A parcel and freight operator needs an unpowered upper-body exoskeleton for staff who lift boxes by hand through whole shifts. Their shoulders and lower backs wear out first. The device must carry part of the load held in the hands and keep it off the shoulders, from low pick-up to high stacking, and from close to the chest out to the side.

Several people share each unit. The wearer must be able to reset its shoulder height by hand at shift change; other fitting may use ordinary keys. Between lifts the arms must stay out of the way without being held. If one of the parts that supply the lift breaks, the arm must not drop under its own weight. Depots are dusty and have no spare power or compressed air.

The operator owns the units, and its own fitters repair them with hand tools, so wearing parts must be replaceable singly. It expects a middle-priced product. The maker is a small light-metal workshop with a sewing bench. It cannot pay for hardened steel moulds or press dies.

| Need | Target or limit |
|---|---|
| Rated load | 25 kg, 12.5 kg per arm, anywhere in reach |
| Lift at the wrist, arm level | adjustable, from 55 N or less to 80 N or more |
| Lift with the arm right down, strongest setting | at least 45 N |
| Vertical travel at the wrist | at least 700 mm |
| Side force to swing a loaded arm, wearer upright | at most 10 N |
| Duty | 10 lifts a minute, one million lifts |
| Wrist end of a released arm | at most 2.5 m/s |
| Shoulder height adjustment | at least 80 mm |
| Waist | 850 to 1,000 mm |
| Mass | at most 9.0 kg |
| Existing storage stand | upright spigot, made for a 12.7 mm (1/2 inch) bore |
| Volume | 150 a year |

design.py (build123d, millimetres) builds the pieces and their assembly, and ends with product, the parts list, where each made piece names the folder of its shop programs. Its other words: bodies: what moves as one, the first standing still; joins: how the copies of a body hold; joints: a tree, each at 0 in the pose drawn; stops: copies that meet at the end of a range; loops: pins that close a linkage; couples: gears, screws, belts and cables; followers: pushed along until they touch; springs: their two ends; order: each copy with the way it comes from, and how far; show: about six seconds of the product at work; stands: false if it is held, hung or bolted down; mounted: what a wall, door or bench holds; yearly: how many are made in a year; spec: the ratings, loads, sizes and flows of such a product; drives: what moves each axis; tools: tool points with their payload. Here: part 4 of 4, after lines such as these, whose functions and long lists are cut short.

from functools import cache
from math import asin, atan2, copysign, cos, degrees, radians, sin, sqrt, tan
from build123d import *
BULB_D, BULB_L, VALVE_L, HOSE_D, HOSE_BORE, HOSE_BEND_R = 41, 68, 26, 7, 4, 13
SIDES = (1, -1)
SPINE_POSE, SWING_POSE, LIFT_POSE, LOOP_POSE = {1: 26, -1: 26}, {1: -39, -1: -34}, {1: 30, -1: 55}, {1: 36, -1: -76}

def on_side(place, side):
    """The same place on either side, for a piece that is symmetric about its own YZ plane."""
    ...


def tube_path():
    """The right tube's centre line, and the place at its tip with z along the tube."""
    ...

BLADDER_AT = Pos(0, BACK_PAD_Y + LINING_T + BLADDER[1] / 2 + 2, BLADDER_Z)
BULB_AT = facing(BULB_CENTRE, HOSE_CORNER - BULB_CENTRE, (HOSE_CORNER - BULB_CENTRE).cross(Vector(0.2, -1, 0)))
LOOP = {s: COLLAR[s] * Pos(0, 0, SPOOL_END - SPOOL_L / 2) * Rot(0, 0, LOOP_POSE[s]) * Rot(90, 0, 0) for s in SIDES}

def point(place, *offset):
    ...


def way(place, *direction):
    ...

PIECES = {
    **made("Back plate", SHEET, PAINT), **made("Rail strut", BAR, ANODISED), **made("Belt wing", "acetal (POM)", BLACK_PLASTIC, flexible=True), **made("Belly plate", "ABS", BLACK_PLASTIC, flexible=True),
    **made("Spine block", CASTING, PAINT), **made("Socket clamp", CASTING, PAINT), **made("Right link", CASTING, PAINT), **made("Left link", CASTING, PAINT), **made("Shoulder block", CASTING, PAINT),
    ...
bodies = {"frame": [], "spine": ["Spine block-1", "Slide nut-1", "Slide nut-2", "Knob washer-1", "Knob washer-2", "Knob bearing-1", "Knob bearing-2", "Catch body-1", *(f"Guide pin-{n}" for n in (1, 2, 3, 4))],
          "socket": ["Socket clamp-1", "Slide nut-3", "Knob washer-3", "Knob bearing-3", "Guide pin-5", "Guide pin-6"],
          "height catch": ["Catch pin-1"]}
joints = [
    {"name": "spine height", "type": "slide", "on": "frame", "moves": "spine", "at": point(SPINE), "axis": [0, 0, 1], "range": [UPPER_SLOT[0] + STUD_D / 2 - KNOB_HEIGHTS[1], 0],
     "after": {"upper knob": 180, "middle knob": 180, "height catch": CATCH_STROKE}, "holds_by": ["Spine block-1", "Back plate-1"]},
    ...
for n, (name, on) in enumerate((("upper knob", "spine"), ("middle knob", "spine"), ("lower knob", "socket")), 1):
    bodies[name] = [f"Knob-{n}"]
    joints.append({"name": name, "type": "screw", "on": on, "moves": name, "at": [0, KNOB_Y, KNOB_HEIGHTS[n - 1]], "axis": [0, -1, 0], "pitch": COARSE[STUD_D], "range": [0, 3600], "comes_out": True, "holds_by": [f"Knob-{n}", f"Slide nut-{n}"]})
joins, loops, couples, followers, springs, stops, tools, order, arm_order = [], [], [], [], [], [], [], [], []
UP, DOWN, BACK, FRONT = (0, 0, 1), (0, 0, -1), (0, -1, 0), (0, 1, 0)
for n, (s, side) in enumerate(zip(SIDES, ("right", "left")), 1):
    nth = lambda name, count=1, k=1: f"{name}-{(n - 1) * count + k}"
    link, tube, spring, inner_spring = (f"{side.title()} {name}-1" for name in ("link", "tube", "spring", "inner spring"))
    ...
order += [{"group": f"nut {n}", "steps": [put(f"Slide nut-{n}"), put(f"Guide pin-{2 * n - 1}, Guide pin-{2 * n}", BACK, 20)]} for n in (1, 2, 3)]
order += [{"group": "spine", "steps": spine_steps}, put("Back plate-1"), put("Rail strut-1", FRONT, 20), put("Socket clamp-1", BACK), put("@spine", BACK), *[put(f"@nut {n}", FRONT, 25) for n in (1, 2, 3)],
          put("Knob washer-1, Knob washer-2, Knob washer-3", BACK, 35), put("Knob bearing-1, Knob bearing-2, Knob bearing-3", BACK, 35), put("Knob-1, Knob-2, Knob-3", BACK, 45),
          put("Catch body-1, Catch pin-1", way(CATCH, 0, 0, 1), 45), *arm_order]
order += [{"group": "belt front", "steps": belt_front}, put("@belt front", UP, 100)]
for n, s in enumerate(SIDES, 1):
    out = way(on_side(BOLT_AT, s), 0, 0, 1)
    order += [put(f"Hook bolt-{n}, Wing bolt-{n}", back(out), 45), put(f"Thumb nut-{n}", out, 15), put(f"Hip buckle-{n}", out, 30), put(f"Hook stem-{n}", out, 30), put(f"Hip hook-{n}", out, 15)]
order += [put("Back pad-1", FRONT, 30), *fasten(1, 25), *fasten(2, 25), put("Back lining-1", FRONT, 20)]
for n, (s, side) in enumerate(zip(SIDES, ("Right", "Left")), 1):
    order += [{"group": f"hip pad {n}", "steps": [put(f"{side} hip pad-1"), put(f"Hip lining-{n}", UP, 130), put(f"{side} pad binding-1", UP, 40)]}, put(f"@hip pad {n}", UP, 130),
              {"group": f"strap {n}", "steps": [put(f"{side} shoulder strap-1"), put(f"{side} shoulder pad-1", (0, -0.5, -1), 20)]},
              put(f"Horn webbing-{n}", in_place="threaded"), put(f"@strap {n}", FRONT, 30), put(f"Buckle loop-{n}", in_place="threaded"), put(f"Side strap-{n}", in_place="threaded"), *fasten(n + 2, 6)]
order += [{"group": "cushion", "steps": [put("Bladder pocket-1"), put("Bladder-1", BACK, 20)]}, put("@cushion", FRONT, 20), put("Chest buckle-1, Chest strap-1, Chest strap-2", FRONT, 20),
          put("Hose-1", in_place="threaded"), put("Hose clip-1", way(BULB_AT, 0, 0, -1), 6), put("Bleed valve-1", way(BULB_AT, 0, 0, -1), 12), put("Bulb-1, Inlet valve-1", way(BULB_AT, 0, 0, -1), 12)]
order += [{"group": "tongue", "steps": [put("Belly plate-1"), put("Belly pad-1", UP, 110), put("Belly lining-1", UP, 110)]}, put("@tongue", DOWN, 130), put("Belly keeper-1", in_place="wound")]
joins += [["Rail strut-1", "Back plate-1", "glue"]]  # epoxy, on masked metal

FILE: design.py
joins += [["Belly pad-1", "Belly plate-1", "glue"], ["Belly lining-1", "Belly pad-1", "glue"], ["Belly keeper-1", "Belly lining-1", "sew"]]
joins += [[f"Guide pin-{n}", f"Slide nut-{(n + 1) // 2}", "press"] for n in range(1, 7)]
joins += [["Bladder-1", "Bladder pocket-1", "glue"]]
joins += [["Back lining-1", "Back pad-1", "glue"], ["Hose-1", "Bladder-1", "press"], ["Bleed valve-1", "Hose-1", "press"], ["Hose clip-1", "Hose-1", "clamp"], ["Bulb-1", "Bleed valve-1", "press"]]


def plumb(side, lift):
    """The turn of the collar at which the loop hangs lowest."""
    down = way((Rot(lift, 0, 0) * on_side(tube_path()[1], side)).inverse(), 0, 0, -1)
    return round(degrees(atan2(-down[0], down[1])))


def arms(spine, swing, lift):
    return {f"{side} {joint}": angle - pose[s] for s, side in zip(SIDES, ("right", "left"))
            for joint, angle, pose in (("spine hinge", spine, SPINE_POSE), ("shoulder hinge", swing, SWING_POSE), ("lift", lift, LIFT_POSE), ("wrist loop", plumb(s, lift), LOOP_POSE))}


product = {
    "name": "Load-handling exoskeleton",
    "yearly": 150,
    "pieces": PIECES,
    "bodies": bodies,
    "joins": joins,
    "joints": joints,
    "loops": loops,
    "couples": couples,
    "followers": followers,
    "springs": springs,
    "stops": stops,
    "tools": tools,
    "drives": [],  # springs alone give the lift
    "order": order,
    "show": [{"move": {"right shoulder hinge": -25, "left shoulder hinge": -25}, "seconds": 0.6}, {"move": arms(0, -28, -35), "seconds": 1.4}, {"move": arms(-30, 0, 5), "seconds": 1.2}, {"move": arms(15, -40, 50), "seconds": 1.2}, {"move": arms(-10, -85, 0), "seconds": 1.2},
             {"move": {name: 0 for name in arms(0, 0, 0)}, "seconds": 1.2}],
    "stands": False,
    "mounted": ["Back plate-1"],  # worn on the back
    "spec": {"grams": 9000, "flows": [{"of": "air", "bar": 0.2, "in": point(BULB_AT, 0, 0, -BULB_L / 2 - 5), "out": point(BLADDER_AT), "bore": 2}],
             "loads": [{"on": f"Tip collar-{n}", "newtons": 123, "way": DOWN, "at": point(LOOP[s])} for n, s in enumerate(SIDES, 1)]},  # 25 kg on both arms
}
